**Hand-over note: bare bass cabinet for a speaker builder**

The customer is a small firm that builds stage and club speakers around its own 15-inch driver. They want us to supply the bare cabinet: a vented subwoofer enclosure for two drivers, both facing forward. They fit the drivers, sockets, wiring, grilles and feet.

**Numbers:** 300 a year, in batches of about 25. Target cost is 280 dollars each, ready to ship.

**Size and mass:** their van racks take 1,100 wide, 680 deep and 530 high (mm). Bare mass is 36 kg at most.

**Each driver:**
- passes an opening of 352; its flange sits in a recess 394 across and 5 deep
- eight M6 bolts on a 373 circle, undone from the front for repairs
- weighs 12 kg, displaces 6 litres, cone area 850 cm²
- pushes and pulls with up to 500 N
- needs 250 clear behind the flange seat, and 30 from the mounting panel's face to the cabinet front, for cone travel and its own grille

**Sound:** at least 175 litres of air with both drivers in, tuned between 35 and 43 Hz. Free vent area is at least 300 cm², to keep air noise down. No leaks except the vent, and no buzzing panels at full drive.

**Sockets:** two four-pole locking sockets at the rear, with the standard D-size flange (24 hole, M3 fixings 19 x 24 apart on the diagonal). They are fitted from outside. Plugs get rammed in and cables pulled, up to 200 N.

**Use:** it stands on the floor with up to 100 kg of speakers on top, spread over the whole top, which may sag 1 mm at most. It lives in unheated vans, and drinks get spilled on it.

**Looks:** they want to see wood, with no screw heads or plugs on the top or sides.

## Design

## What the drivers do to the box

Each driver hangs 120 N on its panel and pushes with 500 N, or 500/8 = 63 N a bolt. If all that thrust went into the air, the chamber would see 500/0.085 = 5,900 Pa, about 6 kPa, in and out on every panel. The stack adds 1,000 N from above, and a plug 200 N at the rear.

## Two 394 flanges under a 530 ceiling

| Choice | Option | At the brief's limits | Result |
|---|---|---|---|
| Drivers | One above the other | 2 x 394 = 788 high, limit 530 | Out |
| | Side by side | 788 of 1,064 inside width | Taken |
| Vent | Level slot under both drivers | 300 cm² over 1,064 is only 28 high; 2.2 m of wall round the air | Fits, but rubs more air and needs props along its shelf |
| | Upright slot between drivers | 1.2 m of wall round 359 cm²; its walls tie top to bottom | Taken |
| Panels | MDF, 18 | About 35.5 kg; wet edges swell | Out |
| | Birch plywood, 21 | About 37 kg, limit 36 | Out |
| | Birch plywood, 15 | Leaves 10 under the flange; the bolt inserts need holes 10.5 deep | Out |
| | Birch plywood, 18 | 47 litres of wood x 0.68 = 32 kg | Taken |

The outside becomes 975 x 604 x 476. Top and bottom cover the whole footprint, and everything else stands between them. The driver centres are 530 apart. The baffles lie 37 behind the front edge, and the vent mouth 5.

The space behind the baffles is 939 x 531 x 440, or 219.4 litres. The vent takes 7.7, the bracing 3 and the drivers 12, which leaves 197.

## A straight vent tuned to 39 Hz

The slot is 85 wide. A divider at mid-height props its walls and leaves two passages of 85 x 211, together 359 cm². They are 195 long. Air moving at both ends adds about 156, so f = (343/2π) x √(0.0359/(0.197 x 0.351)) = 39 Hz. There is 386 between the vent's inner end and the back, so the vent needs no fold.

Below the tuning the air no longer holds the cones back. The customer must set a low-cut filter.

## Keeping the large panels still

A level brace, 939 x 256, ties the sides together and holds the back at mid-height. Two windows of 379.5 x 166 let the air through and leave rails of 45. Its front edge stays 288 behind the driver seats.

An upright rib, 100 deep, ties top to bottom at the rear. Brace and rib cross in halving slots and divide the back into four fields of about 460 x 211.

The top's longest free span from front to rear is 531, from baffle to back. As a plain strip under 1,000 N spread over the whole top (0.0017 N/mm²), it sags 5 x 0.0017 x 531⁴/(384 x 7,000 x 486) = 0.5 mm, and 0.6 in a 17.1 sheet. Sides, vent and rib, left out here, stiffen it further.

## Closing the seams when "18" is not 18

Screws through the top and sides would show. Finger joints would add routing on every seam, against a cost aim of 280 dollars. So the panels are plain butts, glued and pinned by 52 hidden beech dowels, 6 x 30, in blind holes that cannot leak.

Plywood sold as 18 measures 17.1 to 18.1, and the front is a chain of panels across the width. Two measures keep it closed:

- Each batch is gauged, and the panel sizes and halving slots follow. The outside and the vent width stay.
- In top and bottom, only the dowel over the rib has a round hole. The other 12 stand in slots 6 x 9 along the width, so the clamps set the seams. Even a 17.1 sheet cut to the sizes for 18 moves a side's dowel only 0.9 + 0.45 = 1.35 inward, and the slots allow 2.5. Driver thrust runs across the slots, so these dowels still resist it.

## Bolting to a ring 21 wide

Opening and recess leave a seat 21 wide and 13 thick. Wood screws would wear out their holes over repeated repairs, and pronged nuts would drive prongs close to the opening. Flanged M6 inserts, screwed in from behind, avoid both. The outer thread shears π x 10 x 10 = 314 mm² of wood, about 2.2 kN at an assumed 7 N/mm². A bolt tightened to 1.5 N m pulls 1.5/(0.2 x 0.006) = 1.25 kN.

## Sockets on a plate that comes off

Wood 18 thick is too deep for panel sockets, so they screw into a steel plate let flush into the back. Six screws hold it from outside. A foam gasket in a rebate seals the opening.

## Materials and processes

Twelve panels come in eight shapes, because top and bottom, both sides, both baffles and both vent walls are each one shape, set half a turn apart. This and the single sheet thickness serve the cost aim. At 300 a year, only drill jigs and one simple die pay.

| Piece | Count | Material | Process | What it asks of the shape |
|---|---|---|---|---|
| Top and bottom | 2 | Birch plywood 18 | Router, turned over for the rounding | Same pattern left and right |
| Side | 2 | Birch plywood 18 | Router, turned over; edges bored in a jig | Same above and below mid-height |
| Back | 1 | Birch plywood 18 | Router from outside; bored in a jig | All pockets on one face |
| Baffle | 2 | Birch plywood 18 | Router in one set-up; bored in a jig | Recess and bolt holes from the front |
| Window brace, rear rib | 1 each | Birch plywood 18 | Router; edges bored | Round window corners, relieved slot corners |
| Vent wall | 2 | Birch plywood 18 | Router; bored | Holes from opposite faces must not meet |
| Vent divider | 1 | Birch plywood 18 | Router; edges bored | Accurate width, as it sets the vent |
| Connector plate | 1 | Steel DC01, 3 thick | Laser; drilled, tapped, tumbled, powder coated | Flat, round corners |
| Gasket | 1 | Closed-cell foam, 3 thick | Steel-rule die | Web wider than its thickness |

Bought: 52 dowels, 16 inserts, six countersunk screws 3.5 x 15, and water-resistant PVA glue.

## Glue-up: sideways first, then the lids

1. Screw the inserts into the baffles. Glue the divider between the vent walls.
2. Glue the rib to the back, then slide the brace through the rib's slot onto the back.
3. Starting from the left side, add the braced back, left baffle, vent, right baffle and right side. Clamp across the width, with the walls standing dry on the bottom; the brace holds them square.
4. Glue on the top, turn the cabinet over, and glue on the bottom. Cauls press on vent walls and rib.
5. Run glue along the inside seams, sand and varnish. Fit gasket, plate and screws.

## Check against the brief

| Target | Verdict |
|---|---|
| 1,100 x 680 x 530 | Met: 975 x 604 x 476, without feet |
| 36 kg | Met: 32 kg |
| Driver opening, recess, bolts | Met: 352, 394 x 5, eight M6 on 373 |
| 500 N from each driver | Met: 63 N a bolt on 1.25 kN of preload makes 1.31, against 2.2 kN in the wood; 500/(1,698 x 18) = 0.02 N/mm² on the baffle's glued edges, where plywood bears over 1 |
| 250 behind the seat | Met: 288, at the brace |
| 30 in front of the baffle | Met: 37 |
| 175 litres | Met: 197 |
| 35 to 43 Hz | To be tested; 39 worked out |
| Vent 300 cm² | Met: 359 |
| No leaks, no buzz | To be tested; top and bottom have the largest free fields |
| Two D-size sockets, from outside | Met: 24 holes, M3 on 19 x 24 |
| 200 N at a plug | Met: 100 N each if only two screws took it all; the wood round one thread shears at about π x 3.5 x 7.8 x 7 = 600 N |
| 1,000 N on top, sag 1 mm | Met: 0.5 mm, or 0.6 at 17.1 thick |
| Damp and spills | To be tested |
| No fixings on top or sides | Met: varnished birch; dowel holes end 13 deep in 18 |
| 280 dollars | Not costed; served by butt joints, one sheet thickness and shared shapes. Material, labour and packing must be priced before release |

Weak spots:

- The driver's bolt circle leaves only 5.5 of wood between an insert's thread and the opening, and 4.5 beside its flange. This stays open until a baffle has had its inserts driven and its bolts tightened repeatedly; if the wood splits, the inserts must be slimmer.
- The 24 dowels in slots are glued at one end only, so there the glue line holds top and bottom on.
- Butt seams stay visible.
- There are no seats for feet. The customer screws them on, and they add height.

design.py (build123d, millimetres) builds the pieces and their assembly, and ends with product, the parts list, where each made piece names the folder of its shop programs. Its other words: bodies: what moves as one, the first standing still; joins: how the copies of a body hold; order: each copy with the way it comes from, and how far; carries: the load of its use; yearly: how many are made in a year; spec: the ratings, loads, sizes and flows of such a product.

FILE: design.py
"""Double 15-inch vented subwoofer enclosure: twelve birch plywood panels, glued and dowelled."""
from build123d import *


# Cabinet
PLY = 18  # as gauged for each batch (17.1 to 18.1): panels, slots and programs follow, the outside and the vent's width stay
WIDTH, DEPTH, HEIGHT = 975, 604, 476
EDGE_R = 10  # all other edges are drawn square, and are eased by sanding
INNER_W, INNER_H = WIDTH - 2 * PLY, HEIGHT - 2 * PLY
PANEL = {"material": "plywood", "finish": "#d8995f varnish"}  # birch; varnished as one cabinet after gluing

# Slot vent: 359 cm2 on a chamber of 209 litres, tuned to 39 Hz with the drivers in
VENT_W, VENT_L = 85, 195
VENT_SETBACK = 5

BAFFLE_W = (INNER_W - VENT_W) / 2 - PLY
BAFFLE_SETBACK = 37
OPENING_D = 352
RECESS_D, RECESS_DEPTH = 394, 5
BOLT_HOLE_D, BOLT_CIRCLE_D, BOLTS = 6.6, 373, 8
BOLT_START = 180 / BOLTS

# Flanged M6 inserts without prongs, screwed in from behind the narrow seats, take the drivers' bolts
INSERT_THREAD, INSERT_PITCH = 6, 1
INSERT_D, INSERT_L, INSERT_WOOD_PITCH = 10, 10, 3  # the outer thread, which cuts its way into the wood
INSERT_FLANGE_D, INSERT_FLANGE_T = 12, 1
INSERT_KEY, INSERT_KEY_DEPTH = 6, 3
INSERT_HOLE_D, INSERT_HOLE_DEPTH, DRILL_POINT = 8.5, INSERT_L + 0.5, 118

# Window brace and rear rib
BRACE_DEPTH, RIB_DEPTH = 256, 100
RAIL, WINDOW_R = 45, 75
WINDOW_L, WINDOW_W = INNER_W / 2 - 2 * RAIL, BRACE_DEPTH - 2 * RAIL
WINDOW_PITCH = INNER_W / 2
SLOT_PLAY = 0.2  # on each face of the halving joint, filled with glue
SLOT_W, SLOT_DEPTH = PLY + 2 * SLOT_PLAY, RIB_DEPTH / 2 + SLOT_PLAY
RELIEF_R = 3  # the slots' corners are cut past their ends so that the joint seats

# Middles of the panels, from the middle of the cabinet
SIDE_X = (WIDTH - PLY) / 2
BAFFLE_X, BAFFLE_Y = (INNER_W - BAFFLE_W) / 2, -DEPTH / 2 + BAFFLE_SETBACK + PLY / 2
VENT_X, VENT_Y = (VENT_W + PLY) / 2, -DEPTH / 2 + VENT_SETBACK + VENT_L / 2
BACK_Y = (DEPTH - PLY) / 2
BRACE_Y = DEPTH / 2 - PLY - BRACE_DEPTH / 2
RIB_Y = DEPTH / 2 - PLY - RIB_DEPTH / 2

# Connector plate, let flush into the back and screwed on from outside, over an opening for the sockets
PLATE_X, PLATE_Z = -BAFFLE_X, 100  # as seen from behind
PLATE_W, PLATE_H, PLATE_T, PLATE_R = 140, 100, 3, 6
PLATE_PLAY = 0.5
SEAT_W, SEAT_H, SEAT_R = PLATE_W + 2 * PLATE_PLAY, PLATE_H + 2 * PLATE_PLAY, PLATE_R + PLATE_PLAY
WELL_W, WELL_H, WELL_R = 90, 50, 10
SCREW_D, SCREW_L, SCREW_HEAD_D = 3.5, 15, 7
SCREW_GRID = (62, 84, 3, 2)  # pitches and counts, across and up
SCREW_HOLE_D, PILOT_D, PILOT_DEPTH = 4, 2.5, SCREW_L - PLATE_T + 0.5

# Seats for two four-pole locking sockets with the standard D-size flange, input and link
SOCKET_D, SOCKET_PITCH = 24, 44
SOCKET_THREAD, SOCKET_FIXING_X, SOCKET_FIXING_Y = 3, 19, 24  # tapped M3, upper left and lower right

# Foam gasket in a rebate round the opening: squeezed by a third when the plate seats on the wood
GASKET_W, GASKET_T = 7, 3
REBATE_W, REBATE_DEPTH = 8, 2

# Fluted beech dowels 6 x 30 (DIN 68150) in blind holes pin every butt joint
DOWEL_D, DOWEL_L, DOWEL_CHAMFER = 6, 30, 0.8
DOWEL_IN_FACE, DOWEL_PLAY, GLUE_ROOM = 12, 0.1, 1
FACE_HOLE_DEPTH = DOWEL_IN_FACE + GLUE_ROOM
EDGE_HOLE_DEPTH = DOWEL_L - DOWEL_IN_FACE + GLUE_ROOM

# In top and bottom one round hole, over the rib, locates the panel. The other dowels stand in slots along the width,
# so that the clamps, not the dowels, set the chain of sides, baffles and vent, and close its seams
FLOAT_IN, FLOAT_OUT = 2.5, 0.5  # toward the middle and away from it
DOWEL_FLOAT = FLOAT_IN + FLOAT_OUT
LEAD_IN = 1

# Places of the dowels along each seam, from its middle
ALONG_SIDE = (-255, 255)
ALONG_BACK = (-260, 260)
ALONG_BAFFLE = (-150, 150)
ALONG_VENT = (-60, 60)
ALONG_BRACE_END = (-80, 80)
ALONG_BRACE = (-390, -130, 130, 390)
ALONG_UPRIGHT = (-150, 150)


def on_face(points, way):
    """Mouths of holes in a panel's upper (1) or lower (-1) face."""
    return [Plane((x, y, way * PLY / 2), z_dir=(0, 0, way)) for x, y in points]


def on_x_edges(size, places, ways=(-1, 1)):
    """Mouths of holes in the edges that look along x."""
    return [Plane((way * size / 2, y, 0), z_dir=(way, 0, 0)) for way in ways for y in places]


def on_y_edges(size, places, ways=(-1, 1)):
    """Mouths of holes in the edges that look along y."""
    return [Plane((x, way * size / 2, 0), z_dir=(0, way, 0)) for way in ways for x in places]


# Dowel holes of each panel as it lies flat, its middle at the origin
TOP_FACE = on_face([(0, RIB_Y)], -1)
TOP_SLOTS = on_face([(s * (x - (FLOAT_IN - FLOAT_OUT) / 2), y) for s in (-1, 1) for x, y in
                     [(SIDE_X, y) for y in ALONG_SIDE] + [(BAFFLE_X + x, BAFFLE_Y) for x in ALONG_BAFFLE]
                     + [(VENT_X, VENT_Y), (max(ALONG_BACK), BACK_Y)]], -1)
SIDE_FACE = on_face([(x, y) for x in (BAFFLE_Y, BACK_Y) for y in ALONG_UPRIGHT]
                    + [(BRACE_Y + x, 0) for x in ALONG_BRACE_END], -1)
BACK_FACE = on_face([(x, 0) for x in ALONG_BRACE] + [(0, y) for y in ALONG_UPRIGHT], -1)
WALL_FACE = (on_face([(BAFFLE_Y - VENT_Y, y) for y in ALONG_UPRIGHT], 1)
             + on_face([(x, 0) for x in ALONG_VENT], -1))
SIDE_EDGE = on_y_edges(INNER_H, ALONG_SIDE)
BACK_EDGE = on_x_edges(INNER_W, ALONG_UPRIGHT) + on_y_edges(INNER_H, ALONG_BACK)
BAFFLE_EDGE = on_x_edges(BAFFLE_W, ALONG_UPRIGHT) + on_y_edges(INNER_H, ALONG_BAFFLE)
BRACE_EDGE = on_x_edges(INNER_W, ALONG_BRACE_END) + on_y_edges(BRACE_DEPTH, ALONG_BRACE, [1])
RIB_EDGE = on_x_edges(RIB_DEPTH, ALONG_UPRIGHT, [1]) + on_y_edges(INNER_H, [0])
WALL_EDGE = on_y_edges(INNER_H, [0])
DIVIDER_EDGE = on_x_edges(VENT_W, ALONG_VENT)

# Inserts in a baffle, and the connector plate's holes from its middle
BOLT_POINTS = [(at.position.X, at.position.Y) for at in PolarLocations(BOLT_CIRCLE_D / 2, BOLTS, BOLT_START)]
INSERT_SEATS = on_face(BOLT_POINTS, -1)
SCREW_POINTS = [(at.position.X, at.position.Y) for at in GridLocations(*SCREW_GRID)]
SOCKET_POINTS = [(s * SOCKET_PITCH / 2, 0) for s in (-1, 1)]
FIXING_POINTS = [(x - s * SOCKET_FIXING_X / 2, s * SOCKET_FIXING_Y / 2) for x, _ in SOCKET_POINTS for s in (-1, 1)]


def halving_slot():
    """Outline of a slot that opens at the origin and runs along +x."""
    with BuildSketch() as slot:
        Rectangle(SLOT_DEPTH, SLOT_W, align=(Align.MIN, Align.CENTER))
        with Locations((SLOT_DEPTH, 0)), GridLocations(0, SLOT_W - 2 * RELIEF_R, 1, 2):
            Circle(RELIEF_R)
    return slot.sketch


def make_top_and_bottom():
    """The outer face looks along +z."""
    with BuildPart() as panel:
        with BuildSketch():
            Rectangle(WIDTH, DEPTH)
        extrude(amount=PLY / 2, both=True)
        fillet(panel.edges().filter_by(Axis.Z) + panel.edges().group_by(Axis.Z)[-1], EDGE_R)
        with Locations(*TOP_FACE):
            Hole(DOWEL_D / 2, FACE_HOLE_DEPTH)
        with BuildSketch(*TOP_SLOTS):
            SlotCenterToCenter(DOWEL_FLOAT, DOWEL_D)
        extrude(amount=-FACE_HOLE_DEPTH, mode=Mode.SUBTRACT)
        chamfer(panel.faces().sort_by(Axis.Z)[0].inner_wires().edges(), LEAD_IN)
    return panel.part


def make_side():
    """The outer face looks along +z, the front edge along -x."""
    with BuildPart() as side:
        with BuildSketch():
            Rectangle(DEPTH, INNER_H)
        extrude(amount=PLY / 2, both=True)
        fillet(side.edges().group_by(Axis.Z)[-1].filter_by(Axis.Y), EDGE_R)
        with Locations(*SIDE_FACE):
            Hole(DOWEL_D / 2, FACE_HOLE_DEPTH)
        with Locations(*SIDE_EDGE):
            Hole(DOWEL_D / 2, EDGE_HOLE_DEPTH)
    return side.part


def make_back():
    """The outer face looks along +z."""
    with BuildPart() as back:
        with BuildSketch():
            Rectangle(INNER_W, INNER_H)
        extrude(amount=PLY / 2, both=True)
        plate_seat = Plane((PLATE_X, PLATE_Z, PLY / 2 - PLATE_T))
        with BuildSketch(plate_seat):
            RectangleRounded(SEAT_W, SEAT_H, SEAT_R)
        extrude(amount=PLATE_T, mode=Mode.SUBTRACT)
        with BuildSketch(plate_seat):
            RectangleRounded(WELL_W, WELL_H, WELL_R)
        extrude(amount=-PLY, mode=Mode.SUBTRACT)
        with BuildSketch(plate_seat):
            RectangleRounded(WELL_W + 2 * REBATE_W, WELL_H + 2 * REBATE_W, WELL_R + REBATE_W)
        extrude(amount=-REBATE_DEPTH, mode=Mode.SUBTRACT)
        with Locations(plate_seat), Locations(*SCREW_POINTS):
            Hole(PILOT_D / 2, PILOT_DEPTH)
        with Locations(*BACK_FACE):
            Hole(DOWEL_D / 2, FACE_HOLE_DEPTH)
        with Locations(*BACK_EDGE):
            Hole(DOWEL_D / 2, EDGE_HOLE_DEPTH)
    return back.part


def make_baffle():
    """The front face looks along +z."""
    with BuildPart() as baffle:
        with BuildSketch():
            Rectangle(BAFFLE_W, INNER_H)
        extrude(amount=PLY / 2, both=True)
        with Locations((0, 0, PLY / 2)):
            CounterBoreHole(OPENING_D / 2, RECESS_D / 2, RECESS_DEPTH)
        with Locations(*INSERT_SEATS):
            Hole(INSERT_HOLE_D / 2, INSERT_HOLE_DEPTH)
            with Locations((0, 0, -INSERT_HOLE_DEPTH)):
                CounterSinkHole(BOLT_HOLE_D / 2, INSERT_HOLE_D / 2, counter_sink_angle=DRILL_POINT)
        with Locations(*BAFFLE_EDGE):
            Hole(DOWEL_D / 2, EDGE_HOLE_DEPTH)
    return baffle.part


def make_window_brace():
    """The slot opens to the rear, along +y."""
    with BuildPart() as brace:
        with BuildSketch():
            Rectangle(INNER_W, BRACE_DEPTH)
            with GridLocations(WINDOW_PITCH, 0, 2, 1):
                RectangleRounded(WINDOW_L, WINDOW_W, WINDOW_R, mode=Mode.SUBTRACT)
            with Locations(Location((0, BRACE_DEPTH / 2), -90)):
                add(halving_slot(), mode=Mode.SUBTRACT)
        extrude(amount=PLY / 2, both=True)
        with Locations(*BRACE_EDGE):
            Hole(DOWEL_D / 2, EDGE_HOLE_DEPTH)
    return brace.part


def make_rear_rib():
    """The slot opens to the front, along -x."""
    with BuildPart() as rib:
        with BuildSketch():
            Rectangle(RIB_DEPTH, INNER_H)
            with Locations((-RIB_DEPTH / 2, 0)):
                add(halving_slot(), mode=Mode.SUBTRACT)
        extrude(amount=PLY / 2, both=True)
        with Locations(*RIB_EDGE):
            Hole(DOWEL_D / 2, EDGE_HOLE_DEPTH)
    return rib.part


def make_vent_wall():
    """The baffle meets the +z face, the divider the -z face."""
    with BuildPart() as wall:
        with BuildSketch():
            Rectangle(VENT_L, INNER_H)
        extrude(amount=PLY / 2, both=True)
        with Locations(*WALL_FACE):
            Hole(DOWEL_D / 2, FACE_HOLE_DEPTH)
        with Locations(*WALL_EDGE):
            Hole(DOWEL_D / 2, EDGE_HOLE_DEPTH)
    return wall.part


def make_vent_divider():
    with BuildPart() as divider:
        with BuildSketch():
            Rectangle(VENT_W, VENT_L)
        extrude(amount=PLY / 2, both=True)
        with Locations(*DIVIDER_EDGE):
            Hole(DOWEL_D / 2, EDGE_HOLE_DEPTH)
    return divider.part


def make_connector_plate():
    """It bears on the back at z = 0."""
    with BuildPart() as plate:
        with BuildSketch():
            RectangleRounded(PLATE_W, PLATE_H, PLATE_R)
        extrude(amount=PLATE_T)
        with Locations(*SOCKET_POINTS):
            Hole(SOCKET_D / 2)
        with Locations(*FIXING_POINTS):
            Hole(SOCKET_THREAD / 2)
        with Locations((0, 0, PLATE_T)), Locations(*SCREW_POINTS):
            CounterSinkHole(SCREW_HOLE_D / 2, SCREW_HEAD_D / 2, counter_sink_angle=90)
    return plate.part


def make_gasket():
    """At its free thickness."""
    with BuildPart() as gasket:
        with BuildSketch():
            RectangleRounded(WELL_W + 2 * GASKET_W, WELL_H + 2 * GASKET_W, WELL_R + GASKET_W)
            RectangleRounded(WELL_W, WELL_H, WELL_R, mode=Mode.SUBTRACT)
        extrude(amount=GASKET_T)
    return gasket.part


def make_screw():
    """Bought. The top of the countersunk head lies at z = 0."""
    r = SCREW_D / 2
    with BuildPart() as screw:
        with BuildSketch(Plane.XZ):
            Polygon((0, -SCREW_L), (0.1 * r, -SCREW_L), (r, 1.2 * SCREW_D - SCREW_L), (r, r - SCREW_HEAD_D / 2),
                    (SCREW_HEAD_D / 2, 0), (0, 0), align=None)
        revolve()
    return screw.part


def make_insert():
    """Bought. The flange bears at z = 0."""
    with BuildPart() as insert:
        Cylinder(INSERT_FLANGE_D / 2, INSERT_FLANGE_T, align=(Align.CENTER, Align.CENTER, Align.MIN))
        Cylinder(INSERT_D / 2, INSERT_L, align=(Align.CENTER, Align.CENTER, Align.MAX))
        with BuildSketch(Plane.XY.offset(INSERT_FLANGE_T)):
            RegularPolygon(INSERT_KEY / 2, 6, major_radius=False)
        extrude(amount=-INSERT_KEY_DEPTH, mode=Mode.SUBTRACT)
        Hole(INSERT_THREAD / 2)
    return insert.part


def make_dowel():
    """Bought. The glue line of its joint lies at z = 0, the panel's edge below it."""
    # The flutes, which crush to the hole and let the glue rise, are drawn as a plain shank
    with BuildPart() as dowel:
        with BuildSketch(Plane.XY.offset(DOWEL_IN_FACE)):
            Circle((DOWEL_D - DOWEL_PLAY) / 2)
        extrude(amount=-DOWEL_L)
        chamfer(dowel.edges().filter_by(GeomType.CIRCLE), DOWEL_CHAMFER)
    return dowel.part


# The two panels of each pair lie half a turn apart about the cabinet's front-to-back axis.
MIDDLE = Pos(0, 0, HEIGHT / 2)
TURNED = MIDDLE * Rot(0, 180, 0)
TOP_AT = Pos(0, 0, (HEIGHT - PLY) / 2)
SIDE_AT = Pos(SIDE_X, 0, 0) * Location(Plane.YZ)
BACK_AT = Pos(0, BACK_Y, 0) * Rot(0, 0, 180) * Location(Plane.XZ)
BAFFLE_AT = Pos(BAFFLE_X, BAFFLE_Y, 0) * Location(Plane.XZ)
BRACE_AT = Pos(0, BRACE_Y, 0)
RIB_AT = Pos(0, RIB_Y, 0) * Location(Plane.YZ)
WALL_AT = Pos(VENT_X, VENT_Y, 0) * Location(Plane.YZ)
DIVIDER_AT = Pos(0, VENT_Y, 0)
PLATE_AT = BACK_AT * Pos(PLATE_X, PLATE_Z, PLY / 2 - PLATE_T)

# Each panel with bored edges: its place, its holes, and the panel that each edge butts on.
LEFT, RIGHT, FRONT, REAR, DOWN, UP = (-1, 0, 0), (1, 0, 0), (0, -1, 0), (0, 1, 0), (0, 0, -1), (0, 0, 1)
BOTTOM, TOP = "Top and bottom-1", "Top and bottom-2"
UPRIGHT = {DOWN: BOTTOM, UP: TOP}
ACROSS = {LEFT: "Side-1", RIGHT: "Side-2"}
BUTTS = {
    "Side-1": (TURNED * SIDE_AT, SIDE_EDGE, UPRIGHT),
    "Side-2": (MIDDLE * SIDE_AT, SIDE_EDGE, UPRIGHT),
    "Back-1": (MIDDLE * BACK_AT, BACK_EDGE, UPRIGHT | ACROSS),
    "Baffle-1": (TURNED * BAFFLE_AT, BAFFLE_EDGE, UPRIGHT | {LEFT: "Side-1", RIGHT: "Vent wall-1"}),
    "Baffle-2": (MIDDLE * BAFFLE_AT, BAFFLE_EDGE, UPRIGHT | {LEFT: "Vent wall-2", RIGHT: "Side-2"}),
    "Window brace-1": (MIDDLE * BRACE_AT, BRACE_EDGE, ACROSS | {REAR: "Back-1"}),
    "Rear rib-1": (MIDDLE * RIB_AT, RIB_EDGE, UPRIGHT | {REAR: "Back-1"}),
    "Vent wall-1": (TURNED * WALL_AT, WALL_EDGE, UPRIGHT),
    "Vent wall-2": (MIDDLE * WALL_AT, WALL_EDGE, UPRIGHT),
    "Vent divider-1": (MIDDLE * DIVIDER_AT, DIVIDER_EDGE, {LEFT: "Vent wall-1", RIGHT: "Vent wall-2"}),
}

# One dowel stands in each edge hole: its name, its place, and the two panels that it pins.
DOWELS = []
for edge, (place, mouths, butts_on) in BUTTS.items():
    for mouth in mouths:
        at = place * Location(mouth)
        face = butts_on[tuple(round(v) for v in at.z_axis.direction)]
        DOWELS.append((f"Dowel-{len(DOWELS) + 1}", at, edge, face))
INSERTS = {f"Baffle-{b + 1}": [f"Insert-{b * BOLTS + n + 1}" for n in range(BOLTS)] for b in range(2)}
SCREWS = [f"Screw-{n + 1}" for n in range(len(SCREW_POINTS))]


def put(copies, way, travel=2 * DOWEL_L):
    """A step of the assembly."""
    return {"put": copies, "from": way, "travel": travel}


def dowels(panel, way, edges=BUTTS):
    """The step that sets the dowels between the face of a panel and these edges."""
    return put([name for name, _, edge, face in DOWELS if face == panel and edge in edges], way)


if __name__ == "__main__":
    top, side, baffle, wall = make_top_and_bottom(), make_side(), make_baffle(), make_vent_wall()
    dowel, insert, screw = make_dowel(), make_insert(), make_screw()
    assembly = Compound(children=[
        TURNED * TOP_AT * top,  # Top and bottom-1
        MIDDLE * TOP_AT * top,  # Top and bottom-2
        TURNED * SIDE_AT * side,  # Side-1
        MIDDLE * SIDE_AT * side,  # Side-2
        MIDDLE * BACK_AT * make_back(),  # Back-1
        TURNED * BAFFLE_AT * baffle,  # Baffle-1
        MIDDLE * BAFFLE_AT * baffle,  # Baffle-2
        MIDDLE * BRACE_AT * make_window_brace(),  # Window brace-1
        MIDDLE * RIB_AT * make_rear_rib(),  # Rear rib-1
        TURNED * WALL_AT * wall,  # Vent wall-1
        MIDDLE * WALL_AT * wall,  # Vent wall-2
        MIDDLE * DIVIDER_AT * make_vent_divider(),  # Vent divider-1
        *[at * dowel for _, at, _, _ in DOWELS],  # Dowel
        *[half * BAFFLE_AT * Location(seat) * insert for half in (TURNED, MIDDLE) for seat in INSERT_SEATS],  # Insert
        MIDDLE * PLATE_AT * Pos(0, 0, -REBATE_DEPTH) * make_gasket(),  # Gasket-1
        MIDDLE * PLATE_AT * make_connector_plate(),  # Connector plate-1
        *[MIDDLE * PLATE_AT * Pos(x, y, PLATE_T) * screw for x, y in SCREW_POINTS],  # Screw
    ])

product = {
    "name": "Double 15-inch vented subwoofer enclosure",  # sold bare: the buyer fits drivers, sockets, wiring and feet
    "yearly": 300,
    "pieces": {
        "Top and bottom": {"folder": "top_and_bottom", **PANEL},
        "Side": {"folder": "side", **PANEL},
        "Back": {"folder": "back", **PANEL},
        "Baffle": {"folder": "baffle", **PANEL},
        "Window brace": {"folder": "window_brace", **PANEL},
        "Rear rib": {"folder": "rear_rib", **PANEL},
        "Vent wall": {"folder": "vent_wall", **PANEL},
        "Vent divider": {"folder": "vent_divider", **PANEL},
        "Connector plate": {"folder": "connector_plate", "material": "steel DC01", "finish": "black paint"},  # powder coat
        "Gasket": {"folder": "gasket", "material": "foam", "finish": "black foam"},  # closed-cell, self-adhesive
        "Dowel": {"bought": f"fluted beech dowel {DOWEL_D} x {DOWEL_L}", "material": "beech", "finish": "beech", "grams": 0.6},
        "Insert": {"bought": f"flanged screw-in insert for wood M{INSERT_THREAD} x {INSERT_FLANGE_T + INSERT_L}",
                   "material": "free-cutting steel 11SMnPb30", "finish": "zinc steel", "grams": 4,
                   "threads": [{"male": False, "d": INSERT_THREAD, "pitch": INSERT_PITCH,
                                "from": [0, 0, INSERT_FLANGE_T - INSERT_KEY_DEPTH], "to": [0, 0, -INSERT_L]},
                               {"male": True, "d": INSERT_D, "pitch": -INSERT_WOOD_PITCH,
                                "from": [0, 0, 0], "to": [0, 0, -INSERT_L]}]},
        "Screw": {"bought": f"WOOD {SCREW_D}x{SCREW_L}"},
    },
    "bodies": {"cabinet": [BOTTOM]},
    "joins": [[edge, face, "glue"] for edge, (_, _, butts_on) in BUTTS.items() for face in butts_on.values()]
    + [["Window brace-1", "Rear rib-1", "glue"]]
    + [[name, edge, "glue"] for name, _, edge, _ in DOWELS]
    + [[name, face, "glue"] for name, _, edge, face in DOWELS
       if face not in (TOP, BOTTOM) or edge == "Rear rib-1"]  # in a slot a dowel slides, and takes only the drivers' thrust
    + [["Gasket-1", "Back-1", "glue"]],

    "order": [  # each group, the top and the bottom is a glue-up of its own, and sets in its clamps before the next
        {"group": "left baffle", "steps": [{"put": ["Baffle-1"]}, put(INSERTS["Baffle-1"], REAR)]},
        {"group": "right baffle", "steps": [{"put": ["Baffle-2"]}, put(INSERTS["Baffle-2"], REAR)]},
        {"group": "vent", "steps": [
            {"put": ["Vent wall-1"]},
            dowels("Vent wall-1", RIGHT, ["Vent divider-1"]),
            put(["Vent divider-1"], RIGHT),
            dowels("Vent wall-2", RIGHT, ["Vent divider-1"]),
            put(["Vent wall-2"], RIGHT)]},
        {"group": "braced back", "steps": [
            {"put": ["Back-1"]},
            dowels("Back-1", FRONT),
            put(["Rear rib-1"], FRONT),
            put(["Window brace-1"], FRONT, 2 * RIB_DEPTH)]},
        {"group": "walls", "steps": [  # clamped across the width, standing dry on the bottom; the brace holds them square
            {"put": ["Side-1"]},
            dowels("Side-1", RIGHT),
            put(["@braced back"], RIGHT),
            put(["@left baffle"], RIGHT),
            dowels("Vent wall-1", RIGHT, ["Baffle-1"]),
            put(["@vent"], RIGHT),
            dowels("Vent wall-2", RIGHT, ["Baffle-2"]),
            put(["@right baffle"], RIGHT),
            dowels("Side-2", RIGHT),
            put(["Side-2"], RIGHT)]},
        {"put": ["@walls"]},
        dowels(TOP, UP),
        put([TOP], UP),  # cauls press it onto vent walls and rib
        dowels(BOTTOM, DOWN),  # with the cabinet turned over
        put([BOTTOM], DOWN),
        put(["Gasket-1"], REAR),  # after the inside seams have had a bead of glue, and the cabinet its varnish
        put(["Connector plate-1"], REAR),
        put(SCREWS, REAR),
    ],
    "carries": [{"on": [TOP], "newtons": 1000}],  # speakers stacked on top
    "spec": {
        "size": [WIDTH, DEPTH, HEIGHT],
        "grams": 32000,
        "mates": [["Baffle-1", f"PCD {BOLT_CIRCLE_D}"], ["Baffle-2", f"PCD {BOLT_CIRCLE_D}"],
                  ["Insert-1", f"M{INSERT_THREAD}"], ["Connector plate-1", f"M{SOCKET_THREAD}"]],
        "loads": [{"on": baffle, "newtons": newtons, "way": way}  # a driver's weight, and its alternating thrust taken one way
                  for baffle in ("Baffle-1", "Baffle-2") for newtons, way in ((120, DOWN), (500, REAR))]
        + [{"on": "Connector plate-1", "newtons": 200, "way": way} for way in (FRONT, REAR)],  # a plug rammed home, its cable pulled
    },
}
